Hello,

We hire out laser cutters to sheet-metal job shops and want a loader to go with them. It is a floor-standing column with one arm that swings and rises and carries a set of vacuum cups. It takes single sheets off a stack and lays them on the cutter's bed. We would take about 100 a year. It sits in the middle of the market on price, so it has to earn its keep but not impress anyone.

Sheets weigh up to 150 kg. They come in the three usual formats, 1 × 2 m, 1.25 × 2.5 m and 1.5 × 3 m, and are 0.5 mm thick (smallest format only) to 4 mm. The arm must swing through 359 degrees. The cups must work from 200 to 1,700 mm above the floor, a lift of 1.5 m. The sheet's middle should travel at least 1.5 m from the column's centre. We can turn the stack to suit. We need three sheets a minute over a quarter turn, each laid within 3 mm of the last.

Our machines change hands often, crews are rough with them, and the air carries metal dust. Count on half a million sheets between overhauls, mostly about 70 kg and a quarter turn, with a few full-weight ones a day.

If power or air fails, the arm must stop and stay up, and the sheet must stay held for three minutes. The emergency stop is category 1 of EN 60204-1.

Sites have concrete floors that we may drill, 220 V single phase on a 16 A breaker, and air at 0.55 MPa through a 10 mm hose. Another firm supplies the control cabinet. Keep the machine under 600 kg and 2.6 m high, and its sweep with a sheet inside a 3.3 m radius.

You will have a general machine builder's shop, with outside foundries, moulders, extruders, gear cutters, coaters and automation dealers.

Regards

---

## What a 3 m sheet does to a column

A 1.5 × 3 m sheet of 4 mm steel weighs 1.5 × 3 × 0.004 × 7,850 = 141 kg, so 150 kg is a real daily load. I put the middle of the cups 1,750 mm from the slew axis. The sheet's inner edge then passes 1,000 mm from the axis, clear of the base, and its far corner sweeps √(2.5² + 1.5²) = 2.92 m.

Estimated masses are 96 kg for carriage and arm, 29 kg for the cup frame, 217 kg for the turning column and 135 kg for the base. From these:

- **Lift:** (96 + 29 + 150) × 9.81 = 2.7 kN.
- **Tilting moment at the slew axis:** 179 kg × 9.81 × 1.75 m, plus about 0.6 kN m for the arm, gives 3.7 kN m.
- **Inertia about the axis:** about 790 kg m², of which the sheet is 600.

The stack can be turned to suit, so the arm needs no wrist and no radial slide. Two axes do the work.

## Four choices that set the layout

| Question | Chosen | Rejected, and why |
|---|---|---|
| Drive the lift | Pinion on a fixed rack | A 32 × 20 ball screw must turn at 1,250 rpm; over 1.9 m it whirls at about 1,400, too close. With a belt, a break drops the arm, because the brake sits at the motor |
| Turn the column | Pinion on a toothed slewing ring | A worm slewing drive with the usual 0.1° of play moves the cups 3 mm, the whole allowance |
| Stand up | Feet and base plate anchored to the floor | Free-standing, 2.6 kN m tips it over the near feet and 1.6 holds it. About 250 kg of ballast would only balance that, and breaks the 600 kg limit |
| End a 359° swing | A dog that is pushed along a groove | A fixed post loses 16° of braking room each side, which leaves under 328° |

## Swinging with little play

The ring has 86 teeth of module 4 and the pinion 17. A 750 W servo works through a 70:1 reducer, held to 110 N m at the pinion in normal running: 110 × 86/17 = 556 N m. Reaching 45°/s in 1.5 s takes 790 × 0.524 = 414 N m. The motor then turns at 2,660 of its 3,000 rpm.

The drive plate is set 0.3 mm inside nominal centres. That leaves 0.08 mm at the ring's high tooth, or 0.08 × 1,750/172 = 0.8 mm at the cups.

A lug under the turntable pushes the dog from either side. The dog uncovers a limit switch at 181° and meets a buffer at 198°.

## Lifting 2.7 kN at 417 mm/s

The 1.5 kW servo gives 7.16 N m. Through 15:1, at 92% and a pitch radius of 31.8 mm, that is 3.1 kN. Its brake holds 20 × 15/0.0318 = 9.4 kN.

Four long size 25 guide blocks stand 106 mm apart in height. They see about 3.4 kN m, so each carries 3,400/(2 × 0.106) = 16 kN against a static rating of 69 kN.

The column is 200 × 250 × 8 tube. With the payload at the top of the travel, its bending lowers the cups by about 0.8 mm. The arm is 60 × 140 × 6 tube, stressed to about 43 MPa at its root (3.1 kN m over 72 cm³), and it sags 1.8 mm under the payload. Six M16 screws hold its flange.

## Keeping hold of the sheet

Eight 120 mm cups stand in two rows, 660 mm apart and 1,830 mm long between outer centres. Their edges lie 25 mm inside a 2 m sheet. Each stem gives 24.5 mm on a spring, so all the lips meet an uneven stack.

The arm lifts only beyond -70 kPa. With 114 mm effective diameter, eight cups then pull 5.7 kN, 3.9 times the payload.

The arm's tube is welded shut as a 12 litre reservoir, and a release valve stays open to it without power or air. At the permitted leak of 1.2 l/min, three minutes cost 3.6/12 × 101 = 30 kPa. Starting from -70, that leaves 40 kPa, and the cups still pull 3.2 kN against 1.5. Starting from -60 they would pull 2.4, under the usual twofold margin. A touch valve in each cup shuts any that the sheet misses.

## Materials and processes at a hundred a year

Tooling for castings or stampings would not pay back, so the pieces are cut, bent, turned and welded.

| Pieces | Material | Process |
|---|---|---|
| Base plate, turntable, carriage plate | S235, 20 to 25 mm | laser, then milled seats and faces |
| Outriggers, slew dog | S355 | laser |
| Column and arm tubes, corner posts | S235 | sawn, drilled, welded |
| Rail and rack pads | S355 bar | welded on, then milled in one set-up |
| Drive plates | S235 | laser, bored |
| Pinions | 16MnCr5 | turned, hobbed |
| Covers, guard, skirt | DC01, 1.5 and 2 mm | laser, bent or rolled, welded |
| Cup and tie beams | 6063 slotted profile | sawn, drilled |
| Cup plates, manifold | 6061 | sawn, drilled |
| Guide bushes; stems | brass; 42CrMo4 | turned from hexagon bar |

Welding pulls steel out of true. The ring's seat, the arm flange's face and the guide seats are therefore cut after it.

**Bought:** slewing ring, guides, racks, servos, reducers, cups, valves, ejector, switches, cable chain and feet.

## Cables through a turning column

Six M23 sockets, no two keyed alike, sit under the base's edge, so a new crew can't cross them. The harness rises through the slewing ring and twists over 1.3 m: 180/1.3 = 138° per metre, against 180 for torsion cable. A junction plate shuts the window in the column's back through which it enters. From there, separate lines run through a cable chain to the carriage. Air hoses of 8 mm branch to the cups along the frame.

## Building it and getting back in

1. Weld a corner post under each outrigger. Bolt outriggers, connector panel, air pressure switch, slewing ring and stop posts to the base, and set the dog in its groove.
2. Bolt on the welded column from below, then fit the feet and the junction plate.
3. Lower the slew drive into mesh and close the skirt.
4. Fit rails and racks against their shoulders, dowel the racks, slide on the blocks, and bolt the carriage plate to them.
5. Bolt on the arm, push in the lift drive, and fit the valves.
6. Hang the cup frame, lay chain and hoses, and close the cover.

The skirt comes off sideways in two halves to reach the teeth. Each drive comes out with its plate and pinion, but the lift drive only once the arm rests on its low buffer: nothing else holds it up. Two lifting eyes serve the moves between sites. At each site the column is levelled on its feet, each foot takes two M10 anchors, the 10 mm under every corner post is packed with steel shims, and an M16 anchor is drawn down through each.

## Check against the brief

- **150 kg:** met by calculation; 3.1 kN of lift against 2.7.
- **359°:** met; the axis runs 179.5° each way, and the limit switch trips only at 181°.
- **200 to 1,700 mm:** met at the top, where the lips reach 1,755 mm at the limit switch. At the low switch they reach 187, but pressing the cups onto a stack at 200 uses 11 of those 13 mm. The lowest picks are to be tested; if the low switch trips first, its cam must sit lower.
- **Sheet middle 1.5 m out:** met, 1.75 m.
- **Formats:** all eight cups fit the smallest. The ends of a 3 m sheet only 1 mm thick hang about 65 mm; laying it down is to be tested. Nothing peels off or detects a second sheet that clings, so picking single sheets is to be tested too. A clinging sheet can fall on the way, so the cup frame needs a double-sheet sensor that stops the arm just above the stack, and the sensor box, whose eight ports are all taken, needs a ninth. That is missed. A sensor that tells one sheet from two over 0.5 to 4 mm, and a mount that keeps it flat on the sheet while the stems give, have to be worked out.
- **Three a minute:** about 15 s for a quarter-turn cycle; to be tested.
- **Within 3 mm:** 0.8 mm is play between ring and pinion at the high tooth, and the reducer adds its own; the whole is to be tested.
- **Half a million sheets:** 70 kg sheets put about 10 kN on each guide block, so the guides last 50 × (42/10)³ = 3,700 km. That is 7.4 m a sheet, more than four full strokes. The M16 foot stems are the weak spot: an estimated million cycles at 70 kg and quarter turns, but only some 20,000 at 150 kg and half turns. A broken stem could tip the column, and twice the needed life is too little for that. So a post under each corner of the base is packed from the floor and takes an M16 anchor, and every site must have it done. Without the feet, 1.95 kN m tips the loaded column over two of the posts, and the two anchors 560 mm behind them hold it with 1.95/0.56 = 3.5 kN. To be tested. The lives of gears, slewing ring, arm welds, cables and cup lips aren't shown, and must be calculated or tested before release.
- **Power cut:** the slew brake stops the arm in 244 J/885 N m = 16°, and the lift brake holds 3.5 times the load. Met by calculation.
- **Air failure:** the arm stays up. The vacuum switch alone would stop it only once the vacuum falls, so a pressure switch behind the base's air inlet trips the stop when the line drops from 0.55 to 0.4 MPa. The swing then stops in 0.6 s, within 45 × 0.6/2 = 14°. Met by calculation; to be tested with the cabinet.
- **Held three minutes:** met by calculation; each machine's leak rate is to be tested. There is one vacuum circuit, so a torn hose drops the sheet. Nobody may stand under it. The sweep needs a fence, with a gate that unlocks only once the arm has stopped and holds no sheet; it costs floor space. That is missed. Its line round the stack and the cutter, the way in for a new stack, and the gate's lock and its wiring to the cabinet have to be worked out with the buyer.
- **Category 1 stop:** at peak torque the swing stops in 0.6 s, and the cabinet must cut power after 0.7 s. To be tested with the cabinet.
- **Supply:** air enters through a 10 mm union: met. The motors' 2,250 W is about 10 A at 220 V before losses and power factor, so the 16 A breaker is to be tested with the cabinet. Both drives' input current must be added up first; if it is too high, swing and lift mustn't run at full power together.
- **Dust:** the blocks have wipers, but rails and rack are bare. To be tested; if they wear, they need bellows.
- **Rough crews:** the sockets can't be crossed, but what a knock does to the arm isn't shown. The knock to design for is a question to the buyer.
- **Under 600 kg:** met; the estimates above add up to 477 kg.
- **Under 2.6 m:** met, 2.34 m over the cable chain with the arm up.
- **3.3 m sweep:** met, 2.92 m.
- **Mid-market price:** not costed; parts and labour are to be priced before release.

## Not yet in the model below

- **Needed before release:** fence and gate, double-sheet sensor.
- **Fitted at each site:** shims and floor anchors.

design.py (build123d, millimetres) builds the pieces and their assembly, and ends with product, the parts list, where each made piece names the folder of its shop programs. Its other words: bodies: what moves as one, the first standing still; joins: how the copies of a body hold; joints: a tree, each at 0 in the pose drawn; stops: copies that meet at the end of a range; loops: pins that close a linkage; couples: gears, screws, belts and cables; followers: pushed along until they touch; springs: their two ends; cables: drawn only; order: each copy with the way it comes from, and how far; show: about six seconds of the product at work; stands: false if it is held, hung or bolted down; mounted: what a wall, door or bench holds; limp: a chain's hinge; pushed: stays until it is moved on; carries: the load of its use; yearly: how many are made in a year; spec: the ratings, loads, sizes and flows of such a product; drives: what moves each axis; tools: tool points with their payload; unit: two parts of one bought reducer or screw. Part 1 of 4:

FILE: design.py
"""Two-axis column sheet loader with eight vacuum cups: 150 kg, 359 degrees of slew, 1.5 m of lift."""

from collections import namedtuple
from math import acos, asin, atan2, cos, degrees, hypot, pi, radians, sin, tan

from build123d import *


# ---- Standard threads: pitch, clearance hole, counterbore ----
PITCH = {4: 0.7, 5: 0.8, 6: 1, 8: 1.25, 10: 1.5, 12: 1.75, 14: 2, 16: 2}
CLEAR = {4: 4.5, 5: 5.5, 6: 6.6, 8: 9, 10: 11, 12: 13.5, 14: 15.5, 16: 17.5}
COUNTERBORE = {6: (11, 6.5), 8: (14, 8.5)}
CAP_HEAD = {4: (7, 3), 5: (8.5, 4), 6: (10, 5), 8: (13, 6), 10: (16, 8), 12: (18, 10), 14: (21, 12), 16: (24, 14)}  # ISO 4762: head, key
NUT = {5: (8, 6.2), 6: (10, 7), 12: (18, 10.8), 16: (24, 14.8)}  # across flats, height
WASHER = {6: (6.4, 12, 1.6), 10: (10.5, 20, 2), 12: (13, 24, 2.5), 16: (17, 30, 3)}  # ISO 7089
G18, G18_PITCH = 9.73, 0.907  # ISO 228 G1/8 air port
FINE = 1.5  # pitch of the M16 to M30 fine threads
LEAD_IN = 0.5
EDGE_BREAK, BRUSHED_EDGE = 0.5, 0.25  # cut edges that a hand meets: chamfered on milled plates, brushed on what is too long for the tumbler

# ---- Base ----
SLEWED = 9  # the arm's angle to the base's x axis
FOOT_Z, FOOT_H, FOOT_PAD = 127, 176, 96
OUTRIGGER_T, OUTRIGGER_W, OUTRIGGER_BACK, OUTRIGGER_TIP = 15, 150, 70, 230
OUTRIGGER_REACH, OUTRIGGER_BOLT_R = 205, 35
CORNER_POST_D, CORNER_POST_WALL, CORNER_POST_GAP, ANCHOR_HOLE = 38, 8, 10, 20  # under each corner; the gap to the floor is packed with shims, and an M16 anchor goes through
BASE_X, BASE_Y, BASE_T, BASE_OFFSET, BASE_CORNER = 680, 900, 20, 125, 25
CORNER_X, CORNER_Y = 280, 395
BASE_Z = FOOT_Z + OUTRIGGER_T
BASE_TOP = BASE_Z + BASE_T
BASE_BORE, SEAT_DEPTH, SEAT_PLAY = 240, 2, 0.2
SKIRT_D, SKIRT_H, SKIRT_SLOTS, SKIRT_ARC, SKIRT_SWEEP, SKIRT_SLOT_W = 556, 60, 24, 20, 125, 5
SKIRT_FLANGE_D, SKIRT_FLANGE_BORE, SKIRT_SCREW_R = 596, 550, 289
SKIRT_T, SKIRT_HALF, SKIRT_END_SWEEP = 2, 179.8, 85  # two halves, which come off sideways to grease the teeth; the slots stop short of their ends
SHEET_T, BRACKET_T = 1.5, 3
PANEL_X, PANEL_Y, PANEL_W, PANEL_H, PANEL_LEG, PANEL_THREAD = 330, 200, 360, 70, 40, 12  # connector panel under the edge toward the cabinet
SOCKET_PITCH, SOCKET_DROP, SOCKET_THREAD, UNION_THREAD, SOCKET_BACK, SOCKET_NUT = 48, 42, 25, 20, 24, 5
Socket = namedtuple("Socket", "kind poles coding")  # M23 inserts; no two have the same contacts and key, so a lead fits only its own socket
SOCKETS = {"Panel socket": Socket("630 V 28 A power", 8, 0), "Lift encoder socket": Socket("signal", 12, 80), "Sensor socket": Socket("signal", 19, 120),
           "Slew encoder socket": Socket("signal", 17, 160), "Slew power socket": Socket("630 V 28 A power", 6, 200), "Switch socket": Socket("signal", 9, 240)}
JUNCTION_SOCKETS = dict(zip(("Junction power socket", "Junction encoder socket", "Junction sensor socket"), SOCKETS.values()))  # the other ends of the first three
BUNDLE, BUNDLE_GAP, BUNDLE_D = (10, 10, 7, 7, 7, 9, 4), 3, 28  # hose and cables, side by side in their two clamps and in a round bundle between them
BUNDLE_Y, BUNDLE_TURN, BUNDLE_CLAMP_L, BUNDLE_CLAMP_H, BUNDLE_SCREW_X = 190, -45, 104, 56, 44
AIR_SWITCH_W, AIR_SWITCH_L, AIR_SWITCH_H, AIR_SWITCH_BACK = 36, 40, 61, 64  # in the air line, behind its union

# ---- Slew axis: slewing ring 011.20.250 ----
RING_D, RING_BORE, RING_H, RING_STEP, RACE_D, BALL_D, BALLS = 330, 170, 60, 10, 250, 20, 32
RING_GAP, SEAL_SQUEEZE, OUTER_BOLT_D, INNER_BOLT_D, RING_BOLTS, RING_HOLE, RING_THREAD = 2, 0.4, 298, 202, 18, 16, 28
SLEW_MODULE, RING_TEETH, SLEW_TEETH, SLEW_BACKLASH = 4, 86, 17, 0.15
SLEW_SETTING = 0.3  # the drive plate is set in by this much at the ring's marked high tooth, which leaves 0.08 of backlash: 0.8 at the cups
SLEW_CENTRES = SLEW_MODULE * (RING_TEETH + SLEW_TEETH) / 2 - SLEW_SETTING
RING_Z = BASE_TOP - SEAT_DEPTH
TABLE_D, TABLE_T, TABLE_RIM, TABLE_REBATE = 560, 25, 15, 8
TABLE_BORE, TABLE_DRIVE_HOLE, TABLE_THREAD = 120, 88, 18
TABLE_CORE = SEAT_DEPTH + TABLE_THREAD + 1.5 * PITCH[14]
TABLE_Z = RING_Z + RING_H - SEAT_DEPTH
TABLE_TOP = TABLE_Z + TABLE_T
TABLE_EARTH, EARTH_THREAD = (125, -50), 14
GREASE_HOLES, NIPPLE_THREAD = [(115, -22), (115, 22)], 8  # the raceway is greased from behind the column, through the turntable and the inner ring's face
BUFFER_D, BUFFER_H, BUFFER_EDGE = 25, 29, 4

# ---- End of the slew, inside the skirt ----
# A lug under the turntable pushes a dog along a groove in the base, from either side, so the axis keeps its 359 degrees. At 181 degrees the dog
# uncovers the limit switch, and stays there until it is pushed back by hand. The brake stops the loaded arm within 16 degrees; at 198 the dog meets a buffer.
SLEW_RANGE, DOG_R, DOG_ANGLE, DOG_SWING = 179.5, 260, 90, 22
DOG_L, DOG_T, DOG_FINGER, DOG_SHOULDER, DOG_H, DOG_PLAY = 48, 20, 20, 45, 60, 0.2
DOG_OVERSIZE = 1.3  # as-rolled plate may be this much thicker (EN 10029), so the groove's inner wall stands back
GROOVE_DEPTH, GROOVE_HALF, GROOVE_IN, GROOVE_OUT = 5, 31, DOG_R - DOG_T / 2 - DOG_OVERSIZE - DOG_PLAY, hypot(DOG_R + DOG_T / 2, DOG_L / 2) + DOG_PLAY
POST_L, POST_H, POST_BUFFER_Z, POST_SCREWS = 44, 40, 27, (12, 32)
POST_ANGLE = DOG_SWING + degrees(atan2(BUFFER_H, DOG_R - BUFFER_D / 2 + BUFFER_EDGE) + asin(DOG_L / 2 / hypot(BUFFER_H, DOG_R - BUFFER_D / 2 + BUFFER_EDGE)))
SLEW_LUG, SLEW_LUG_THREAD, HOME_ANGLE, HOME_GAP = 12, 19, 0, 3  # the home switch sees the same lug, a quarter turn from the middle of the range
PROXIMITY_D, PROXIMITY_L, PROXIMITY_TAIL, LOCK_NUT = 12, 55, 10, 4

Servo = namedtuple("Servo", "flange plate pilot circle screw shaft reach rotor length brake cap_d cap_h torque rpm holds")
Reducer = namedtuple("Reducer", "size flange body adapter_size adapter pilot nose shoulder circle screw ratio")
DrivePlate = namedtuple("DrivePlate", "x y t pitches reducer")
SLEW_SERVO = Servo(80, 8, 70, 90, 6, 19, 35, 52, 95, 65, 76, 40, 2.39, 3000, 2.5)
LIFT_SERVO = Servo(130, 12, 110, 145, 8, 22, 55, 65, 165, 45, 76, 30, 7.16, 2000, 20)
END_BELL = 29  # behind the brake
SLEW_REDUCER = Reducer(85, 12, 58, 95, 52, 80, 28, 2, 100, 6, 70)
LIFT_REDUCER = Reducer(120, 17, 70, 130, 65, 110, 14, 9, 130, 8, 15)
SLEW_PLATE = DrivePlate(122, 148, 12, (90, 120), SLEW_REDUCER)
LIFT_PLATE = DrivePlate(130, 196, 15, (90, 160), LIFT_REDUCER)
DRIVE_SLOT = 4  # either plate slides this far to set the backlash
EFFICIENCY = 0.92  # reducer and open gear together
SLEW_PINION_TORQUE = 110  # N m; the drive holds the slew reducer to this, and ramps to full speed in 1.5 s
SHAFT_D, SHAFT_L, SHOULDER_D, SHAFT_UNDER = 25, 42, 32, 0.02
SLEW_BORE = SHAFT_D - SHAFT_UNDER - 0.03  # shrunk on, so that the reversing torque doesn't work the key loose
KEY_W, KEY_H, KEY_L, KEY_SEAT, KEYWAY_TO = 8, 7, 32, 4, 15.8  # DIN 6885 A
HUB_D, PINION_RECESS, RETAINER_D, RETAINER_T = 45, 38, 36, 8
PINION_SEAT = SHAFT_L + 1  # the retainer bears on the pinion, not on the shaft's end
SLEW_HUB, SLEW_FACE, LIFT_HUB, LIFT_FACE = 13, 40, 22, 25
PLUG_THREAD, PLUG_SEAT, PLUG_AXIS, PLUG_TAIL, HOOD_H = 23, 14, 30, 40, 40

# ---- Column ----
COLUMN_X, COLUMN_Y, COLUMN_TOP, COLUMN_R = 200, 250, 2265, 10
COLUMN_WALL, CAP_T, CAP_SINK, CAP_PLAY = 8, 20, 7, 1.5  # the cap is let into the tube, which leaves a corner for its fillet weld
SCREW_ROOM = 8  # holes behind the pads, for taps and the tips of the screws
COLUMN_Z = TABLE_TOP
COLUMN_L = COLUMN_TOP - COLUMN_Z
EYE_Y, EYE_TURNS = 85, (-45, 62)
PAD_T, RAIL_PAD_W, RACK_PAD_W, PAD_Z, PAD_L = 10, 25, 20, 252, 2012
DATUM_W, DATUM_H = 5, 4  # the shoulder that each rail and the rack are pushed against
PAD_FACE = -COLUMN_X / 2 - PAD_T
RAIL_YS, RAIL_Z, RAIL_L, RAIL_W, RAIL_H, RAIL_PITCH, RAIL_END = (-57, 93), 263, 2000, 23, 22, 60, 40  # HGR25
RAIL_HOLE_D, RAIL_HOLE_DEPTH, RAIL_STOP_L, RAIL_STOP_H = 11, 9, 40, 32
BLOCK_H, BLOCK_W, BLOCK_L, BLOCK_STEEL, BLOCK_BOLTS, BLOCK_SPACING = 36, 70, 104.6, 78.6, (45, 57), 106  # HGW25HC, the long block; two fill the carriage's height
RACK_Y, RACK_Z, RACK_L, RACK_W, RACK_H, RACK_HOLE, RACK_PITCH = -100, 330, 960, 24, 24, 8, 120
RACK_PIN_D, RACK_PIN_L, RACK_PIN_END, RACK_PIN_SINK = 6, 28, 30, 5
LIFT_MODULE, LIFT_TEETH, LIFT_LEAD, LIFT_BACKLASH = 2, 30, 200, 0.15  # 200 mm a turn of the pinion
TOOTH_PITCH = LIFT_LEAD / LIFT_TEETH
HELIX = degrees(acos(pi * LIFT_MODULE / TOOTH_PITCH))
LIFT_RADIUS = LIFT_LEAD / (2 * pi)
PINION_Y = RACK_Y - RACK_H + LIFT_MODULE - LIFT_RADIUS
STOP_Y, STOP_Z, STOP_W, STOP_H, STOP_OUT = 18, 2160, 65, 30, 35
CAM_L, CAM_W, CAM_T = 100, 20, 6  # on the far wall; it keeps the low limit switch tripped to the end of the travel
GROMMET_D, GROMMET_WALL, BACK_GROMMET_Z = 50, 4, 660
# The harness goes in through a window in the column's back, and hangs on the plate that shuts it
JUNCTION_Z, WINDOW_W, WINDOW_H, WINDOW_R, JUNCTION_LAP = 1450, 160, 200, 15, 18
JUNCTION_PITCH, JUNCTION_SOCKET_Y, JUNCTION_CLAMP_Y = 40, 70, -75

# ---- Carriage and arm ----
ARM_Z, PAYLOAD = 1496, 150
LOW_BUFFER_D, LOW_BUFFER_H, LOW_BUFFER_Y, LOW_BUFFER_STUD = 70, 70, 45, 16  # under the arm's flange, between the guide blocks; it lands on the turntable
LIFT_DOWN, LIFT_UP = ARM_Z - LOW_BUFFER_H - TABLE_TOP, 470  # buffer to buffer; the cups work between 200 and 1,700 above the floor
# The low limit switch trips 70 mm before the buffer lands; the brake needs 35 from full speed
LOW_SWITCH_X, LOW_SWITCH_Z, LOW_SWITCH_LEAD, LOW_SWITCH_GAP = -65, 1543, 70, 2
LOW_BRACKET_W, LOW_BRACKET_T, LOW_BRACKET_SCREWS = 30, 4, (-8, 8)
CARRIAGE_T, CARRIAGE_H, CARRIAGE_NEAR, CARRIAGE_FAR = 20, 200, -225, 135
CARRIAGE_BACK = PAD_FACE - BLOCK_H
CARRIAGE_FRONT = CARRIAGE_BACK - CARRIAGE_T
CARRIAGE_Z = ARM_Z + CARRIAGE_H / 2
CARRIAGE_TOP = ARM_Z + CARRIAGE_H
FLANGE_W, FLANGE_T, DOWEL_D, DOWEL_L, DOWEL_GRIP, DOWEL_PLAY = 170, 20, 10, 30, 0.02, 0.03
PINION_HOLE, DOWEL_SLOT = 84, 3
LUG_Y, LUG_W, LUG_H, LUG_OUT = 8, 46, 25, 40
LUG_Z = STOP_Z - LIFT_UP - BUFFER_H - LUG_H
SWITCH_Y, SWITCH_W, SWITCH_DEPTH, SWITCH_H, SWITCH_GAP = 38, 30, 26, 18, 4  # it passes the stop block's face, and trips 15 mm before the buffer meets
ARM_W, ARM_H, ARM_WALL, ARM_R, ARM_END, ARM_PLATE_T = 60, 140, 6, 9, -2158, 6
ARM_ROOT = CARRIAGE_FRONT - FLANGE_T
GUSSET_L, GUSSET_H, GUSSET_TOE, GUSSET_T, GUSSET_Y = 500, 54, 8, 6, 16
HANGER_L, HANGER_W, HANGER_T, HANGER_Z, HANGER_Y = 80, 25, 20, 30, 42  # their screws draw each cup beam up against the arm's underside, its only seat
NUT_BAR_L = 130  # spreads their pull along the slot's lips
COVER_PAD_L, COVER_PAD_W, COVER_PAD_T, COVER_PAD_XS = 40, 30, 10, (-900, -1450, -2000)

# ---- Covers ----
COVER_W, COVER_NOSE, COVER_NOSE_R, COVER_HEM = 200, -2190, 45, 1517
RAMP_X, RAMP_ANGLE, HOUSING_X, HOUSING_R = -825, 17, -635, 50
COVER_LOW = ARM_Z + ARM_H + COVER_PAD_T + SHEET_T
COVER_HIGH = CARRIAGE_TOP + SHEET_T
RAMP_END = RAMP_X + (COVER_HIGH - COVER_LOW) / tan(radians(RAMP_ANGLE))
COVER_SCREW_ZS, COVER_SCREW_YS = (-80, 0, 80), (-180, 0)
REFLECTOR_L, REFLECTOR_W, REFLECTOR_T, REFLECTOR_XS, REFLECTOR_Z = 410, 26, 1, (-1758, -1220), 1599
GUARD_H, GUARD_DEPTH, GUARD_R, GUARD_NEAR, GUARD_FAR = 162, 43, 30, -223, -130
SPACER_D, SPACER_WALL = 12, 3

# ---- Cup frame: 40 x 80 slotted profile with 8 mm slots ----
PROFILE_W, PROFILE_H, SLOT_OFFSET, CORE_D, PROFILE_WALL = 80, 40, 20, 6.8, 4.5
SLOT = [(4.1, 0), (4.1, 4.3), (10, 4.3), (10, 6.5), (4, 12.2)]  # half width, depth
VOID = [(14, 6.2), (8, 12.3), (8, PROFILE_H / 2 - PROFILE_WALL)]
BEAM_XS, BEAM_L, TIE_Y, END_CAP_T, ACCESS_D = (-2080, -1420), 1930, 470, 4, 15
PEG_D, PEG_L, PEG_LAND, PEG_RELIEF, PEG_TIP = CORE_D + 0.04, 8, 1.2, 0.6, 1.2  # the end caps' pegs
BEAM_Z = ARM_Z - PROFILE_H / 2
BEAM_BOTTOM = ARM_Z - PROFILE_H
TIE_L = BEAM_XS[1] - BEAM_XS[0] + PROFILE_W
FRAME_X = sum(BEAM_XS) / 2
CUP_YS = (915, 330, -330, -915)
PORT_TURNS = (-30, 180, -20, -90, 90, 90, 90, 90)  # the way each stem's hose port faces, from +y
CUP_PLATE_W, CUP_PLATE_T = 40, 12
BUSH_HEX, BUSH_HEAD, BUSH_THREAD, GUIDE_D, GUIDE_PLAY = 22, 8, 16, 10, 0.06
STEM_HEX, STEM_BODY, STEM_SPIGOT, STEM_STUD, STEM_BORE, PORT_Z, STEM_PORT_THREAD = 18, 34, 20, 11, 5, 10, 12
SPRING_D, SPRING_WIRE, SPRING_COILS, SPRING_FITTED, SPRING_FREE = 14, 1.2, 12, 58, 70
STEM_GUIDE = SPRING_FITTED + BUSH_HEAD + CUP_PLATE_T
STEM_Z = BEAM_BOTTOM - STEM_GUIDE - STEM_BODY
STEM_TRAVEL = PROFILE_H - PROFILE_WALL - STEM_STUD
CUP_D, CUP_SHOULDER, CUP_H, CUP_HUB_D, CUP_HUB_H, CUP_HUB_FLATS, CUP_HUB_L, CUP_RING_T = 120, 84, 28, 66, 14, 60, 23, 2
TOUCH_THREAD, TOUCH_HEAD = 4.5, 4  # a valve in each cup, which only the sheet opens
CONTACT_Y, CONTACT_D, CONTACT_L, CONTACT_FACE = CUP_YS[1], 8, 40, 8  # a switch in each beam sees this stem's nut once it has risen 11 mm
TEE_LAYOUT = [(-322, -1), (-397, -1), (-530, 1), (260, 1), (397, -1), (530, 1)]  # y, and the branch down or up
CLIP_YS, TEE_RUN, TEE_ARM, TEE_AXIS, CLIP_AXIS = (657, 912), 11, 21, 8, 6
FEED_CLIP_YS = (-140, 160)
FITTING_L, HOSE_D, SUPPLY_D = 20, 8, 10
SENSOR_Y, SENSOR_Z, SENSOR_D, SENSOR_BRACKET_W, SENSOR_BRACKET_H, SENSOR_FOOT, SENSOR_SCREW, SENSOR_T = 335, 44, 30, 42, 72, 40, 29, 4

# ---- Vacuum set on the arm's far wall; the arm's tube, welded shut, is its reservoir of 12 litres ----
VALVE_PLATE_X, VALVE_PLATE_Z, VALVE_PLATE_L, VALVE_PLATE_W = -535, 1576, 805, 100
UNIT_T, UNIT_W, MANIFOLD_W, AIR_LINE, PORT_GAP = 25, 40, 50, 12, 20
Unit = namedtuple("Unit", "x y length screws")
IO_BOX = Unit(85, -30, 130, [(-57, 0), (57, 0)])
VALVE = Unit(230, AIR_LINE, 90, [(-38, -13), (38, 13)])
EJECTOR = Unit(390, AIR_LINE, 110, [(-45, -13), (45, 13)])
RELEASE = Unit(635, AIR_LINE, 60, [(-20, -13), (20, 13)])
MANIFOLD = Unit(755, AIR_LINE, 70, [(-22, -14), (-22, 14)])
TANK_PORTS, TANK_OPENING, ELBOW_ARM = [(505, AIR_LINE - PORT_GAP / 2), (545, AIR_LINE - PORT_GAP / 2)], 26, 20
IO_PORTS, COIL_XS, PORT_H, PORT_L, PORT_THREAD = [(x, y) for y in (8, -8) for x in (-33, -11, 11, 33)], (-15, 15), 6, 12, 8

# ---- Cable chain, 28 x 40 inside ----
LINK_P, LINK_H, LINK_W, LINK_PLY, LINK_BEND, LINK_PLAY, LINK_PIN = 46, 38, 56, 4, 36, 2, 11
CHAIN_X, CHAIN_Y, CHAIN_BEND_Z, FIXED_LINKS, MOVING_LINKS = -162, 174, 2030, 14, 8
CHAIN_END_L, CHAIN_END_BOLT, CHAIN_GRIP = 76, 62, 34
LANES = {-13: 10, -4: 7, 4: 7, 13: 10}  # place across the chain: cable
CHAIN_BRACKET_W, CHAIN_BRACKET_LEG, CHAIN_BRACKET_OUT, CHAIN_BRACKET_BOLT = 50, 26, 66, 16
CHAIN_PAD_W, CHAIN_PAD_T = 30, CARRIAGE_FAR - COLUMN_Y / 2


# ---- Patterns ----
def circle(d, count, start=0.0):
    return [(d / 2 * cos(radians(start + 360 * k / count)), d / 2 * sin(radians(start + 360 * k / count))) for k in range(count)]


def grid(dx, dy, x=0.0, y=0.0):
    return [(x + i * dx / 2, y + j * dy / 2) for i, j in ((1, 1), (-1, 1), (-1, -1), (1, -1))]


def shifted(points, x, y):
    return [(u + x, v + y) for u, v in points]


def carried(points, place):
    return [tuple((place * Pos(x, y)).position)[:2] for x, y in points]


def spots(points, z=0.0):
    return [Pos(x, y, z) for x, y in points]


CORNERS = grid(2 * CORNER_X, 2 * CORNER_Y, y=BASE_OFFSET)
OUTRIGGER_HOLES = circle(2 * OUTRIGGER_BOLT_R, 4)
CORNER_HOLES = [p for x, y in CORNERS for p in shifted(circle(2 * OUTRIGGER_BOLT_R, 4, 45), x, y)]
OUTER_HOLES = circle(OUTER_BOLT_D, RING_BOLTS)
BASE_RING_HOLES = circle(OUTER_BOLT_D, RING_BOLTS, SLEWED)
INNER_HOLES = circle(INNER_BOLT_D, RING_BOLTS, 180 / RING_BOLTS)
SKIRT_HOLES = circle(2 * SKIRT_SCREW_R, 6, 30)
SKIRT_SLOT_ANGLES = [SKIRT_HALF / 2 - 90 + 360 * (k + 0.5) / SKIRT_SLOTS for k in range(SKIRT_SLOTS // 2)]
HOME_HOLE, LIMIT_HOLE = circle(2 * DOG_R, 1, HOME_ANGLE), circle(2 * DOG_R, 1, DOG_ANGLE)
SLEW_LUG_HOLE = circle(2 * DOG_R, 1, DOG_ANGLE + 180 - SLEWED)
POST_PLACES = [Rot(0, 0, DOG_ANGLE + s * POST_ANGLE) * Pos(DOG_R, 0) * Rot(0, 0, s * 90) for s in (-1, 1)]
POST_HOLES = [p for at in POST_PLACES for p in carried([(x, 0) for x in POST_SCREWS], at)]
PANEL_PLACE, BUNDLE_PLACE = Pos(PANEL_X, PANEL_Y) * Rot(0, 0, -90), Rot(0, 0, BUNDLE_TURN) * Pos(0, BUNDLE_Y)
PANEL_HOLES = [(k * SOCKET_PITCH, -PANEL_LEG + 12) for k in (-3.5, -1.5, 1.5, 3.5)]
EARTH_HOLE = [(2.5 * SOCKET_PITCH, -PANEL_LEG + 12)]
SOCKET_XS = [(k - len(SOCKETS) / 2) * SOCKET_PITCH for k in range(len(SOCKETS) + 1)]  # the air union first
AIR_SWITCH_PLACE, AIR_SWITCH_HOLES = PANEL_PLACE * Pos(SOCKET_XS[0], -AIR_SWITCH_BACK), [(-12, 0), (12, 0)]
BUNDLE_XS = [sum(BUNDLE[:k]) + d / 2 + BUNDLE_GAP * k - (sum(BUNDLE) + BUNDLE_GAP * (len(BUNDLE) - 1)) / 2 for k, d in enumerate(BUNDLE)]
BUNDLE_HOLES = [(-BUNDLE_SCREW_X, 0), (BUNDLE_SCREW_X, 0)]
BASE_BLIND_HOLES = carried(PANEL_HOLES + EARTH_HOLE, PANEL_PLACE) + carried(BUNDLE_HOLES, BUNDLE_PLACE) + carried(AIR_SWITCH_HOLES, AIR_SWITCH_PLACE)
TABLE_DRIVE_HOLES = grid(*SLEW_PLATE.pitches, SLEW_CENTRES)
JUNCTION_PORTS = [((1.5 - k) * JUNCTION_PITCH, JUNCTION_SOCKET_Y) for k in range(len(LANES))]  # air, lift power, lift encoder, sensors
JUNCTION_HOLES = [(i * (WINDOW_W + JUNCTION_LAP) / 2, j * (WINDOW_H + JUNCTION_LAP) / 2) for i in (-1, 1) for j in (-1, 0, 1)]
RAIL_HOLES = list(range(RAIL_END, RAIL_L, RAIL_PITCH))
RACK_HOLES = list(range(RACK_PITCH // 2, RACK_L, RACK_PITCH))
RAIL_SCREW_ZS = [RAIL_Z + s for s in RAIL_HOLES]
RACK_ZS = (RACK_Z, RACK_Z + RACK_L)
RACK_SCREW_ZS = [z + s for z in RACK_ZS for s in RACK_HOLES]
RACK_PINS = (RACK_PIN_END, RACK_L - RACK_PIN_END)
RACK_PIN_ZS = [z + s for z in RACK_ZS for s in RACK_PINS]
RACK_SCREW_Y = RACK_Y - RACK_HOLE
CAM_TOP = LOW_SWITCH_Z - LIFT_DOWN + LOW_SWITCH_LEAD
EYE_HOLES = [(0, -EYE_Y), (0, EYE_Y)]
# On the carriage plate and the arm flange x runs across the arm, and y is the height above the plate's middle.
BLOCK_CENTRES = [(y, s * BLOCK_SPACING / 2) for y in RAIL_YS for s in (-1, 1)]
BLOCK_HOLES = [p for y, z in BLOCK_CENTRES for p in grid(BLOCK_BOLTS[1], BLOCK_BOLTS[0], y, z)]
FLANGE_HOLES = [(y, z) for y in (-64, 64) for z in (-BLOCK_SPACING / 2, 0, BLOCK_SPACING / 2)]
DOWEL_HOLES, ARM_EARTH = [(-57, -86), (-57, 86)], [(92, 0)]  # all clear of the arm's tube, which holds vacuum
CARRIAGE_DRIVE_HOLES = grid(*LIFT_PLATE.pitches, PINION_Y)
LUG_SCREWS = [(LUG_Y + s, LUG_Z + LUG_H / 2 - CARRIAGE_Z) for s in (-14, 14)]
GUARD_HOLES = [(-170, -66), (-170, 66)]
HANGER_HOLES = [(-SLOT_OFFSET, HANGER_Y - (ARM_W + HANGER_W) / 2), (SLOT_OFFSET, HANGER_Y - (ARM_W + HANGER_W) / 2)]
TIE_HOLES = [x - FRAME_X + s for x in BEAM_XS for s in (-SLOT_OFFSET, SLOT_OFFSET)]
CUP_PLATE_HOLES = [(-SLOT_OFFSET, 0), (SLOT_OFFSET, 0)]
UNIT_HOLES = [p for unit in (IO_BOX, VALVE, EJECTOR, RELEASE, MANIFOLD) for p in shifted(unit.screws, unit.x, unit.y)]
LUG_TOP_X, SWITCH_HOLES = 24, [(0, -9), (0, 9)]
CHAIN_BOLT_ZS, CHAIN_END_YS = (-14, 14), (-11, 11)


def chain_pins():
    """Each pin's x and z, and the heading of the link that starts there, from the column's end to the carriage's."""
    headings = [90] * FIXED_LINKS + list(range(90 + LINK_BEND, 270, LINK_BEND)) + [270] * MOVING_LINKS
    x, z, pins = CHAIN_X - sum(LINK_P * cos(radians(h)) for h in headings), CHAIN_BEND_Z - FIXED_LINKS * LINK_P, []
    for heading in headings + [270]:
        pins.append((x, z, heading))
        x, z = x + LINK_P * cos(radians(heading)), z + LINK_P * sin(radians(heading))
    return pins


CHAIN_PINS = chain_pins()
CHAIN_FIXED_X, CHAIN_FIXED_Z = CHAIN_PINS[0][0], CHAIN_PINS[0][1] - CHAIN_END_BOLT
CHAIN_MOVING_Z = CHAIN_PINS[-1][1] - CHAIN_END_BOLT
CHAIN_BOLT_X = CHAIN_X + LINK_H / 2 + BRACKET_T - CHAIN_BRACKET_BOLT
CARRIAGE_MID = CARRIAGE_BACK - CARRIAGE_T / 2
SWITCH_FACE = -COLUMN_X / 2 - STOP_OUT - SWITCH_GAP - CARRIAGE_MID

# Bent sheets: the line of one face, with the metal to its right, and the inside radius at each corner.
Fold = namedtuple("Fold", "plane line radii t")
PANEL_FOLD = Fold(Plane.YZ, [(-PANEL_LEG, 0), (0, 0), (0, -PANEL_H)], [BRACKET_T], BRACKET_T)
CHAIN_FOLD = Fold(Plane.XY, [(0, CHAIN_BRACKET_OUT), (0, 0), (-CHAIN_BRACKET_LEG, 0)], [BRACKET_T], BRACKET_T)
SENSOR_FOLD = Fold(Plane.YZ, [(0, SENSOR_BRACKET_H), (0, 0), (-SENSOR_FOOT, 0)], [SENSOR_T], SENSOR_T)
ROOF_FOLD = Fold(Plane.XZ, [(COVER_NOSE, COVER_HEM), (COVER_NOSE, COVER_LOW), (RAMP_X, COVER_LOW), (RAMP_END, COVER_HIGH), (CARRIAGE_BACK, COVER_HIGH)],
                 [COVER_NOSE_R - SHEET_T, SHEET_T, SHEET_T], SHEET_T)
HOUSING_FOLD = Fold(Plane.XY, [(CARRIAGE_BACK, CARRIAGE_NEAR - SHEET_T), (HOUSING_X, CARRIAGE_NEAR - SHEET_T), (HOUSING_X, SHEET_T - COVER_W / 2)], [HOUSING_R - SHEET_T], SHEET_T)
GUARD_FOLD = Fold(Plane.XY, [(GUARD_FAR, -GUARD_H / 2), (GUARD_NEAR, -GUARD_H / 2), (GUARD_NEAR, GUARD_H / 2), (GUARD_FAR, GUARD_H / 2)], [GUARD_R - SHEET_T] * 2, SHEET_T)
ROOF_HOLES = [(x, 0) for x in COVER_PAD_XS] + [(CARRIAGE_MID, y) for y in COVER_SCREW_YS]

# ---- Features that several pieces share ----
UP = (Align.CENTER, Align.CENTER, Align.MIN)
CUT = Mode.SUBTRACT
FLIP = Rot(180, 0, 0)


def facing(origin, z, x=None):
    """A place whose z axis points the given way."""
    return Plane(origin, x_dir=x or ((0, 1, 0) if z[0] else (1, 0, 0)), z_dir=z).location


def disc(d, z0, z1, at=((0, 0),), mode=Mode.ADD):
    with Locations(*spots(at, z0)):
        Cylinder(d / 2, z1 - z0, align=UP, mode=mode)


def block(x, y, z0, z1, at=((0, 0),), mode=Mode.ADD):
    with Locations(*spots(at, z0)):
        Box(x, y, z1 - z0, align=UP, mode=mode)


def outline(points, plane=Plane.XY):
    return plane * Face(Wire.make_polygon([(u, v, 0) for u, v in points]))


def turned(points, mode=Mode.ADD):
    """Revolves a profile of (radius, z) about the z axis."""
    revolve(outline(points, Plane.XZ), Axis.Z, mode=mode)


def hexagon(across, z0, z1, mode=Mode.ADD):
    extrude(outline(circle(across / cos(pi / 6), 6), Plane.XY.offset(z0)), z1 - z0, dir=(0, 0, 1), mode=mode)


def drilled(places, steps):
    """Blind holes down each place's z axis: (diameter, depth) steps, the last ending in a 118 degree point."""
    points, top = [(0, 0)], 0
    for d, depth in steps:
        points += [(d / 2, -top), (d / 2, -depth)]
        top = depth
    tool = Solid.revolve(outline(points + [(0, -top - d / 2 / tan(radians(59)))], Plane.XZ), 360, Axis.Z)
    add([place * tool for place in places], mode=CUT)


def tapped(places, size, depth):
    """Blind threads; the core hole goes two pitches deeper."""
    drilled(places, [(size, depth), (round(size - PITCH[size], 1), depth + 2 * PITCH[size])])


def through(points, d, top):
    with Locations(*spots(points, top)):
        Hole(d / 2)


def counterbored(points, size, top):
    with Locations(*spots(points, top)):
        CounterBoreHole(CLEAR[size] / 2, COUNTERBORE[size][0] / 2, COUNTERBORE[size][1])


def seat(d, face, depth):
    """A pilot bore with a lead-in, going from the face at z = face by depth (up if positive)."""
    way = 1 if depth > 0 else -1
    turned([(0, face), (d / 2 + LEAD_IN, face), (d / 2, face + way * LEAD_IN), (d / 2, face + depth), (0, face + depth)], CUT)


def rims(builder, *heights):
    """The outer edges of the flat faces at these heights."""
    return [edge for face in builder.faces().filter_by(Plane.XY) if round(face.center().Z, 3) in heights for edge in face.outer_wire().edges()]


def brush(builder, t):
    """Breaks the cut edges of a sheet t thick, on both faces."""
    cut = builder.faces().filter_by(lambda face: 2 * face.area < t * sum(edge.length for edge in face.edges()))
    skin = set((builder.faces() - cut).edges())
    chamfer([edge for edge in cut.edges() if edge in skin], BRUSHED_EDGE)


def fold_edges(fold, depth):
    """The lines and arcs of a bent sheet's section, at a depth under its named face."""
    corners = [Vector(p) for p in fold.line]
    ways = [(b - a).normalized() for a, b in zip(corners, corners[1:])]
    right = [Vector(w.Y, -w.X) for w in ways]
    start, edges = corners[0] + right[0] * depth, []
    for k, r in enumerate(fold.radii):
        inward = ways[k].cross(ways[k + 1]).Z < 0
        radius = r + fold.t if inward else r
        back = radius * tan(radians(ways[k].get_angle(ways[k + 1])) / 2)
        a, b = corners[k + 1] - ways[k] * back + right[k] * depth, corners[k + 1] + ways[k + 1] * back + right[k + 1] * depth
        edges += [Edge.make_line(start, a), Edge.make_tangent_arc(a, ways[k], b)]
        start = b
    return edges + [Edge.make_line(start, corners[-1] + right[-1] * depth)]


def fold_section(fold):
    face, back = fold_edges(fold, 0), fold_edges(fold, fold.t)
    return fold.plane * Face(Wire(face + back + [Edge.make_line(face[0] @ 0, back[0] @ 0), Edge.make_line(face[-1] @ 1, back[-1] @ 1)]))


def gear_section(module, teeth, backlash, helix=0.0):
    """Involute teeth of 20 degrees, one of them centred on +x."""
    pitch = module * teeth / 2 / cos(radians(helix))
    angle = atan2(tan(radians(20)), cos(radians(helix)))
    base, tip, root = pitch * cos(angle), pitch + module, pitch - 1.25 * module
    half = lambda r: pi / 2 / teeth - backlash / 2 / pitch + tan(angle) - angle - tan(acos(min(base / r, 1))) + acos(min(base / r, 1))
    at = lambda r, a: Vector(r * cos(a), r * sin(a))
    foot = root + 0.55 * module
    radii = [foot + (tip - foot) * (k / 4) ** 1.5 for k in range(5)]
    blend = [(foot, half(foot)), (root + 0.16 * module, half(foot) + 0.12 * module / root), (root, half(foot) + 0.38 * module / root)]  # the hob's root fillet
    edges = []
    for a in (2 * pi * k / teeth for k in range(teeth)):
        edges += [Edge.make_spline([at(r, a + s * half(r)) for r in radii]) for s in (-1, 1)]
        edges += [Edge.make_three_point_arc(*(at(r, a + s * side) for r, side in blend)) for s in (-1, 1)]
        edges.append(Edge.make_three_point_arc(at(tip, a - half(tip)), at(tip, a), at(tip, a + half(tip))))
        edges.append(Edge.make_three_point_arc(at(root, a + blend[-1][1]), at(root, a + pi / teeth), at(root, a + 2 * pi / teeth - blend[-1][1])))
    return Face(Wire(edges))


# ---- Base ----
def base_outline():
    with BuildSketch() as sketch:
        with Locations((0, BASE_OFFSET)):
            Rectangle(BASE_X, BASE_Y)
        chamfer(sketch.vertices(), BASE_CORNER)
        Circle(BASE_BORE / 2, mode=CUT)
    return sketch.face()


def make_base_plate():
    with BuildPart() as plate:
        extrude(base_outline(), BASE_T, dir=(0, 0, 1))
        chamfer(rims(plate, 0, BASE_T), EDGE_BREAK)
        seat(RING_D + SEAT_PLAY, BASE_T, -SEAT_DEPTH)  # pilot of the slewing ring
        chamfer(plate.edges().filter_by(GeomType.CIRCLE).sort_by(SortBy.RADIUS)[:2], EDGE_BREAK)  # the bore that the harness passes
        with BuildSketch(Plane.XY.offset(BASE_T)):  # the dog's groove
            SlotArc(Edge.make_circle((GROOVE_IN + GROOVE_OUT) / 2, Plane.XY, DOG_ANGLE - GROOVE_HALF, DOG_ANGLE + GROOVE_HALF), GROOVE_OUT - GROOVE_IN)
        extrude(amount=GROOVE_DEPTH, dir=(0, 0, -1), mode=CUT)
        through(CORNER_HOLES, CLEAR[12], BASE_T)
        through(CORNERS, ANCHOR_HOLE, BASE_T)
        through(BASE_RING_HOLES, CLEAR[14], BASE_T)
        through(SKIRT_HOLES, 5, BASE_T)
        through(POST_HOLES, CLEAR[10], BASE_T)
        through(HOME_HOLE + LIMIT_HOLE, PROXIMITY_D, BASE_T)
        tapped([p * FLIP for p in spots(BASE_BLIND_HOLES)], 6, PANEL_THREAD)
    return plate.part


def make_slew_dog():
    """It stands on y = 0. Its finger ends just under the turntable, which keeps it in its groove."""
    with BuildPart() as dog:
        with BuildSketch() as sketch:
            Rectangle(DOG_L, DOG_SHOULDER, align=(Align.CENTER, Align.MIN))
            Rectangle(DOG_FINGER, DOG_H, align=(Align.CENTER, Align.MIN))
            fillet(sketch.vertices().group_by(Axis.Y)[0] + sketch.vertices().group_by(Axis.Y)[1], 3)
        extrude(amount=DOG_T)
    return dog.part


def post_holes():
    return [((0, 0, POST_BUFFER_Z), (-1, 0, 0), 6, 12)] + [((x, 0, 0), (0, 0, -1), 10, 13) for x in POST_SCREWS]


def make_slew_stop_post():
    with BuildPart() as post:
        with BuildSketch():
            Rectangle(POST_L, DOG_T, align=(Align.MIN, Align.CENTER))
        extrude(amount=POST_H)
        for at, out, size, depth in post_holes():
            tapped([facing(at, out)], size, depth)
    return post.part


def outrigger_outline():
    with BuildSketch() as sketch:
        nose = OUTRIGGER_TIP - OUTRIGGER_W / 2
        with Locations((-OUTRIGGER_BACK, 0)):
            Rectangle(OUTRIGGER_BACK + nose, OUTRIGGER_W, align=(Align.MIN, Align.CENTER))
        fillet(sketch.vertices().group_by(Axis.X)[0], 10)
        with Locations((nose, 0)):
            Circle(OUTRIGGER_W / 2)
    return sketch.face()


def make_outrigger():
    with BuildPart() as outrigger:
        extrude(outrigger_outline(), OUTRIGGER_T, dir=(0, 0, 1))
        through(OUTRIGGER_HOLES, CLEAR[12], OUTRIGGER_T)
        through([(0, 0)], ANCHOR_HOLE, OUTRIGGER_T)
        through([(OUTRIGGER_REACH, 0)], CLEAR[16], OUTRIGGER_T)
    return outrigger.part


def make_corner_post():
    return sleeve(CORNER_POST_D, CORNER_POST_WALL, FOOT_Z - CORNER_POST_GAP)


def skirt_slot(angle):
    """An S of two arcs."""
    with BuildSketch() as sketch:
        for side, last in ((0, SKIRT_SLOT_ANGLES[0]), (180, SKIRT_SLOT_ANGLES[-1])):
            centre, sweep = Vector(-SKIRT_ARC, 0).rotate(Axis.Z, side), SKIRT_END_SWEEP if angle == last else SKIRT_SWEEP
            SlotArc(Edge.make_circle(SKIRT_ARC, Plane(centre), side, side + sweep), SKIRT_SLOT_W)
    return sketch.face()


def half_ring(bore, d, height):
    revolve(outline([(bore / 2, 0), (d / 2, 0), (d / 2, height), (bore / 2, height)], Plane.XZ), Axis.Z, SKIRT_HALF)


def make_skirt():
    outside = facing((SKIRT_D / 2 + 1, 0, SKIRT_H / 2), (1, 0, 0))
    slots = [Rot(0, 0, angle) * outside * Solid.extrude(skirt_slot(angle), (0, 0, -8)) for angle in SKIRT_SLOT_ANGLES]
    with BuildPart() as skirt:
        half_ring(SKIRT_D - 2 * SKIRT_T, SKIRT_D, SKIRT_H)
        add(slots, mode=CUT)
        brush(skirt, SKIRT_T)
    return skirt.part


def make_skirt_flange(brushed=True):
    with BuildPart() as flange:
        half_ring(SKIRT_FLANGE_BORE, SKIRT_FLANGE_D, BRACKET_T)
        if brushed:
            brush(flange, BRACKET_T)
        through(circle(2 * SKIRT_SCREW_R, 6, SKIRT_HALF / 2 - 60)[:3], CLEAR[5], BRACKET_T)
    return flange.part


def socket_holes(points):
    """The air union's hole, then the sockets'."""
    for k, at in enumerate(points):
        with Locations(at):
            Circle((SOCKET_THREAD if k else UNION_THREAD) / 2 + 0.25)


def make_connector_panel(brushed=True):
    with BuildPart() as panel:
        extrude(fold_section(PANEL_FOLD), PANEL_W / 2, both=True)
        if brushed:
            brush(panel, BRACKET_T)
        disc(CLEAR[6], -BRACKET_T, 0, PANEL_HOLES + EARTH_HOLE, CUT)
        with BuildSketch(Plane.XZ):
            socket_holes([(x, -SOCKET_DROP) for x in SOCKET_XS])
        extrude(amount=BRACKET_T, mode=CUT)
    return panel.part


# ---- Turntable and column ----
def make_turntable():
    """The column is welded onto it; the ring's seat and all threads are cut afterwards, so the weld's pull does no harm."""
    with BuildPart() as table:
        rim, under = TABLE_D / 2, TABLE_T - TABLE_RIM
        # The skirt's edge runs in the rebate under the rim.
        turned([(TABLE_BORE / 2, 0), (rim - TABLE_REBATE, 0), (rim - TABLE_REBATE, under), (rim, under), (rim, TABLE_T), (TABLE_BORE / 2, TABLE_T)])
        chamfer(rims(table, under, TABLE_T), EDGE_BREAK)
        seat(RACE_D - RING_GAP + SEAT_PLAY, 0, SEAT_DEPTH)  # pilot of the inner ring
        disc(14, 0, SEAT_DEPTH + TABLE_THREAD, INNER_HOLES, CUT)
        disc(14 - PITCH[14], 0, TABLE_CORE, INNER_HOLES, CUT)
        disc(SLEW_LUG, 0, SLEW_LUG_THREAD, SLEW_LUG_HOLE, CUT)
        disc(round(SLEW_LUG - PITCH[SLEW_LUG], 1), 0, SLEW_LUG_THREAD + 2 * PITCH[SLEW_LUG], SLEW_LUG_HOLE, CUT)
        through([(SLEW_CENTRES, 0)], TABLE_DRIVE_HOLE, TABLE_T)
        through(TABLE_DRIVE_HOLES, 10, TABLE_T)
        tapped(spots([TABLE_EARTH], TABLE_T), 6, EARTH_THREAD)
        through(GREASE_HOLES, 6 - PITCH[6], TABLE_T)
        disc(6, TABLE_T - NIPPLE_THREAD, TABLE_T, GREASE_HOLES, CUT)
    return table.part


def column_holes():
    """Where each hole meets the tube's outside, the way in, its diameter, and whether it is tapped."""
    face = [(y, z) for y in RAIL_YS for z in RAIL_SCREW_ZS] + [(RACK_SCREW_Y, z) for z in sorted(RACK_SCREW_ZS + RACK_PIN_ZS)]
    back = [(y, JUNCTION_Z + z, 6, True) for y, z in JUNCTION_HOLES] + [(0, BACK_GROMMET_Z, GROMMET_D, False)]
    return ([((-COLUMN_X / 2, y, z - COLUMN_Z), (1, 0, 0), SCREW_ROOM, False) for y, z in face]
            + [((COLUMN_X / 2, y, z - COLUMN_Z), (-1, 0, 0), d, tap) for y, z, d, tap in back])


def make_column_tube():
    with BuildPart() as tube:
        with BuildSketch():
            RectangleRounded(COLUMN_X, COLUMN_Y, COLUMN_R)
            RectangleRounded(COLUMN_X - 2 * COLUMN_WALL, COLUMN_Y - 2 * COLUMN_WALL, COLUMN_R - COLUMN_WALL, mode=CUT)
        extrude(amount=COLUMN_L)
        chamfer(tube.edges().group_by(Axis.Z)[-1], BRUSHED_EDGE)  # the open end, inside and out; the foot lies in its weld
        add([facing(at, way) * Solid.make_cylinder(d / 2, COLUMN_WALL + 1) for at, way, d, _ in column_holes()], mode=CUT)
        with BuildSketch(Plane.YZ.offset(COLUMN_X / 2)):
            with Locations((0, JUNCTION_Z - COLUMN_Z)):
                RectangleRounded(WINDOW_W, WINDOW_H, WINDOW_R)
        extrude(amount=-COLUMN_WALL, mode=CUT)
    return tube.part


def cap_outline():
    """It is tacked against two walls of the tube's raw bore; the weld bridges the play at the other two."""
    with BuildSketch() as sketch:
        with Locations((-CAP_PLAY / 2, -CAP_PLAY / 2)):
            RectangleRounded(COLUMN_X - 2 * COLUMN_WALL - CAP_PLAY, COLUMN_Y - 2 * COLUMN_WALL - CAP_PLAY, COLUMN_R - COLUMN_WALL)
    return sketch.face()


def make_column_cap():
    with BuildPart() as cap:
        extrude(cap_outline(), CAP_T, dir=(0, 0, 1))
        through(EYE_HOLES, 16, CAP_T)
    return cap.part


def make_junction_plate():
    """Plated, so that its screws earth it to the column."""
    with BuildPart() as plate:
        with BuildSketch():
            RectangleRounded(WINDOW_W + 2 * JUNCTION_LAP, WINDOW_H + 2 * JUNCTION_LAP, 8)
        extrude(amount=BRACKET_T)
        through(JUNCTION_HOLES + shifted(BUNDLE_HOLES, 0, JUNCTION_CLAMP_Y), CLEAR[6], BRACKET_T)
        with BuildSketch():
            socket_holes(JUNCTION_PORTS)
        extrude(amount=BRACKET_T, mode=CUT)
    return plate.part


def flat_bar(length, width, thickness, holes=(), d=0):
    """Bright flat bar along x, lying on z = 0, with a row of holes."""
    with BuildPart() as bar:
        with BuildSketch():
            Rectangle(length, width)
        extrude(amount=thickness)
        if holes:
            through(holes, d, thickness)
    return bar.part


RAIL_PAD_HOLES = [(z - PAD_Z, -RAIL_W / 2) for z in RAIL_SCREW_ZS]
RACK_PAD_HOLES, RACK_PAD_PINS = ([(z - PAD_Z, -RACK_HOLE) for z in zs] for zs in (RACK_SCREW_ZS, RACK_PIN_ZS))
CHAIN_PAD_HOLES = [(z, 0) for z in CHAIN_BOLT_ZS]


def guide_pad(width, holes, pins=()):
    """Its shoulder's face is y = 0. The seats and shoulders of all three pads are milled in one set-up once the column is welded."""
    with BuildPart() as pad:
        with BuildSketch(Plane.YZ):
            Rectangle(width, PAD_T, align=(Align.MAX, Align.MIN))
            Rectangle(DATUM_W, PAD_T + DATUM_H, align=Align.MIN)
        extrude(amount=PAD_L)
        through(holes, 6, PAD_T)
        if pins:  # drilled and reamed through the racks' own dowel holes, once the racks are set and screwed down
            through(pins, RACK_PIN_D - DOWEL_GRIP, PAD_T)
    return pad.part


def make_rail_pad():
    return guide_pad(RAIL_PAD_W, RAIL_PAD_HOLES)


def make_rack_pad():
    return guide_pad(RACK_PAD_W, RACK_PAD_HOLES, RACK_PAD_PINS)


def make_stop_block():
    return flat_bar(STOP_W, STOP_H, STOP_OUT)


def make_low_switch_cam():
    return flat_bar(CAM_L, CAM_W, CAM_T)


def make_chain_pad():
    return flat_bar(CHAIN_BRACKET_W, CHAIN_PAD_W, CHAIN_PAD_T, CHAIN_PAD_HOLES, 6)


def drive_plate_outline(size):
    with BuildSketch() as sketch:
        RectangleRounded(size.x, size.y, 5)
        with Locations(*grid(*size.pitches)):
            SlotCenterToCenter(DRIVE_SLOT, CLEAR[10], mode=CUT)
    return sketch.face()


def reducer_holes(reducer):
    return circle(reducer.circle, 4, 45)


def drive_plate(size):
    """The reducer sits on z = 0. Plate, reducer and pinion come out as one."""
    with BuildPart() as plate:
        extrude(drive_plate_outline(size), size.t, dir=(0, 0, 1))
        seat(size.reducer.pilot, 0, size.t)
        counterbored(reducer_holes(size.reducer), size.reducer.screw, size.t)
    return plate.part


def make_slew_drive_plate():
    return drive_plate(SLEW_PLATE)


def make_lift_drive_plate():
    return drive_plate(LIFT_PLATE)

def pinion(module, teeth, backlash, bore, hub, face, helix=0.0):
    """The hub's end, z = 0, stands on the reducer shaft's shoulder."""
    section = Pos(0, 0, hub) * gear_section(module, teeth, backlash, helix)
    with BuildPart() as gear:
        if helix:
            twist = degrees(face * sin(radians(helix)) / (module * teeth / 2))
            add(Solid.extrude_linear_with_rotation(section, (0, 0, hub), (0, 0, face), twist))
        else:
            extrude(section, face, dir=(0, 0, 1))
        turned([(0, 0), (HUB_D / 2 - 1, 0), (HUB_D / 2, 1), (HUB_D / 2, hub), (0, hub)])
        seat(bore, 0, PINION_SEAT)
        disc(PINION_RECESS, PINION_SEAT, hub + face, mode=CUT)
        block(KEYWAY_TO, KEY_W, 0, PINION_SEAT, [(KEYWAY_TO / 2, 0)], CUT)
    return gear.part


def make_slew_pinion():
    return pinion(SLEW_MODULE, SLEW_TEETH, SLEW_BACKLASH, SLEW_BORE, SLEW_HUB, SLEW_FACE)


def make_lift_pinion():
    return pinion(LIFT_MODULE, LIFT_TEETH, LIFT_BACKLASH, SHAFT_D, LIFT_HUB, LIFT_FACE, HELIX)


SINK_D = 18  # ISO 10642 M8


def make_pinion_retainer():
    with BuildPart() as washer:
        r, bore = RETAINER_D / 2, CLEAR[8] / 2
        turned([(bore, 0), (r, 0), (r, RETAINER_T - LEAD_IN), (r - LEAD_IN, RETAINER_T), (SINK_D / 2, RETAINER_T), (bore, RETAINER_T - SINK_D / 2 + bore)])
    return washer.part


# ---- Carriage and arm ----
def carriage_outline():
    with BuildSketch() as sketch:
        with Locations((CARRIAGE_NEAR, 0)):
            Rectangle(CARRIAGE_FAR - CARRIAGE_NEAR, CARRIAGE_H, align=(Align.MIN, Align.CENTER))
    return sketch.face()


def carriage_edge_holes():
    """Place, thread and depth of the holes in the plate's edges, for the cover, the limit switches and the chain bracket."""
    z = CARRIAGE_T / 2
    return ([((CARRIAGE_NEAR, v, z), (-1, 0, 0), 5, 11) for v in COVER_SCREW_ZS]
            + [((y, CARRIAGE_H / 2, z), (0, 1, 0), 5, 11) for y in COVER_SCREW_YS]
            + [((SWITCH_Y + y, CARRIAGE_H / 2, z), (0, 1, 0), 4, 9) for _, y in SWITCH_HOLES]
            + [((CARRIAGE_FAR, LOW_SWITCH_Z - CARRIAGE_Z + v, z), (1, 0, 0), 4, 10) for v in LOW_BRACKET_SCREWS]
            + [((CARRIAGE_FAR, CHAIN_MOVING_Z - CARRIAGE_Z + v, CHAIN_BOLT_X - CARRIAGE_FRONT), (1, 0, 0), 6, 11) for v in CHAIN_BOLT_ZS])


def make_carriage_plate():
    """The face toward the arm is z = 0; the guide blocks bear on the other."""
    with BuildPart() as plate:
        extrude(carriage_outline(), CARRIAGE_T, dir=(0, 0, 1))
        chamfer(rims(plate, 0, CARRIAGE_T), EDGE_BREAK)
        through([(PINION_Y, 0)], PINION_HOLE, CARRIAGE_T)
        through(CARRIAGE_DRIVE_HOLES, 10, CARRIAGE_T)
        through(BLOCK_HOLES + LUG_SCREWS, CLEAR[8], CARRIAGE_T)
        disc(COUNTERBORE[8][0], 0, COUNTERBORE[8][1], BLOCK_HOLES + LUG_SCREWS, CUT)
        through(FLANGE_HOLES, 16, CARRIAGE_T)
        through(DOWEL_HOLES, DOWEL_D - DOWEL_GRIP, CARRIAGE_T)
        through(GUARD_HOLES, 5, CARRIAGE_T)
        through(ARM_EARTH, 6, CARRIAGE_T)
        for at, out, size, depth in carriage_edge_holes():
            tapped([facing(at, out)], size, depth)
    return plate.part


def lug_holes():
    return [((0, y - LUG_Y, LUG_H / 2), (-1, 0, 0), 8, 11) for y, _ in LUG_SCREWS] + [((LUG_TOP_X, 0, LUG_H), (0, 0, 1), 6, 12)]


def make_buffer_lug():
    with BuildPart() as lug:
        with BuildSketch():
            Rectangle(LUG_OUT, LUG_W, align=(Align.MIN, Align.CENTER))
        extrude(amount=LUG_H)
        for at, out, size, depth in lug_holes():
            tapped([facing(at, out)], size, depth)
    return lug.part


LOW_BRACKET_HOLES, LOW_SWITCH_HOLE = [(0, v) for v in LOW_BRACKET_SCREWS], [(LOW_SWITCH_X - CARRIAGE_MID, 0)]


def low_bracket_outline():
    with BuildSketch() as sketch:
        with Locations((-CARRIAGE_T / 2, 0)):
            RectangleRounded(LOW_SWITCH_X - CARRIAGE_FRONT + LOW_BRACKET_W / 2, LOW_BRACKET_W, 3, align=(Align.MIN, Align.CENTER))
        with Locations(*LOW_BRACKET_HOLES):
            Circle(CLEAR[4] / 2, mode=CUT)
    return sketch.face()


def make_low_switch_bracket():
    with BuildPart() as bracket:
        extrude(low_bracket_outline(), LOW_BRACKET_T, dir=(0, 0, 1))
        through(LOW_SWITCH_HOLE, PROXIMITY_D, LOW_BRACKET_T)
    return bracket.part


LOW_BUFFER_HOLE = ((LOW_BUFFER_Y, -CARRIAGE_H / 2, FLANGE_T / 2), (0, -1, 0), 10, LOW_BUFFER_STUD + 3)


def flange_outline():
    with BuildSketch() as sketch:
        Rectangle(FLANGE_W, CARRIAGE_H)
        chamfer(sketch.vertices(), 8)
    return sketch.face()


def make_arm_flange():
    """It is welded to the tube as a thick blank; its joint face and all holes are cut afterwards, so it lies flat on the carriage plate."""
    with BuildPart() as flange:
        extrude(flange_outline(), FLANGE_T, dir=(0, 0, 1))
        through(FLANGE_HOLES, CLEAR[16], FLANGE_T)
        through(DOWEL_HOLES[1:], DOWEL_D + DOWEL_PLAY, FLANGE_T)
        with BuildSketch():  # one dowel locates; the other only clocks
            with Locations(DOWEL_HOLES[0]):
                SlotCenterToCenter(DOWEL_SLOT, DOWEL_D + DOWEL_PLAY, rotation=90)
        extrude(amount=FLANGE_T, mode=CUT)
        tapped([facing(*LOW_BUFFER_HOLE[:2])], *LOW_BUFFER_HOLE[2:])
    return flange.part


TANK_HOLES = [(VALVE_PLATE_X - x - ARM_ROOT, ARM_W / 2, VALVE_PLATE_Z + y - ARM_Z - ARM_H / 2) for x, y in TANK_PORTS]


def make_arm_tube():
    with BuildPart() as tube:
        with BuildSketch(Plane.YZ):
            RectangleRounded(ARM_W, ARM_H, ARM_R)
            RectangleRounded(ARM_W - 2 * ARM_WALL, ARM_H - 2 * ARM_WALL, ARM_R - ARM_WALL, mode=CUT)
        extrude(amount=ARM_END - ARM_ROOT)
        with Locations(*[facing(at, (0, -1, 0)) for at in TANK_HOLES]):  # the reservoir's G1/8 ports, which also vent it for welding
            Cylinder(G18 / 2, ARM_WALL, align=UP, mode=CUT)
    return tube.part


def make_arm_end_plate():
    """It leaves half the tube's wall bare, as a ledge for the airtight fillet weld."""
    with BuildPart() as plate:
        with BuildSketch():
            RectangleRounded(ARM_W - ARM_WALL, ARM_H - ARM_WALL, ARM_R - ARM_WALL / 2)
        extrude(amount=ARM_PLATE_T)
    return plate.part


def make_arm_gusset():
    with BuildPart() as gusset:
        with BuildSketch():
            Polygon((0, 0), (0, GUSSET_H), (-GUSSET_L, GUSSET_TOE), (-GUSSET_L, 0), align=None)
        extrude(amount=GUSSET_T, dir=(0, 0, 1))
    return gusset.part


def make_frame_hanger():
    return flat_bar(HANGER_L, HANGER_W, HANGER_T, HANGER_HOLES, CLEAR[8])


def make_cover_pad():
    return flat_bar(COVER_PAD_L, COVER_PAD_W, COVER_PAD_T, [(0, 0)], 5)


def valve_plate_outline():
    with BuildSketch() as sketch:
        RectangleRounded(VALVE_PLATE_L, VALVE_PLATE_W, 6, align=(Align.MIN, Align.CENTER))
        with Locations(*TANK_PORTS):
            Circle(TANK_OPENING / 2, mode=CUT)
    return sketch.face()


def make_valve_plate():
    with BuildPart() as plate:
        extrude(valve_plate_outline(), ARM_PLATE_T, dir=(0, 0, 1))
        brush(plate, ARM_PLATE_T)
        through(UNIT_HOLES, 4, ARM_PLATE_T)
    return plate.part
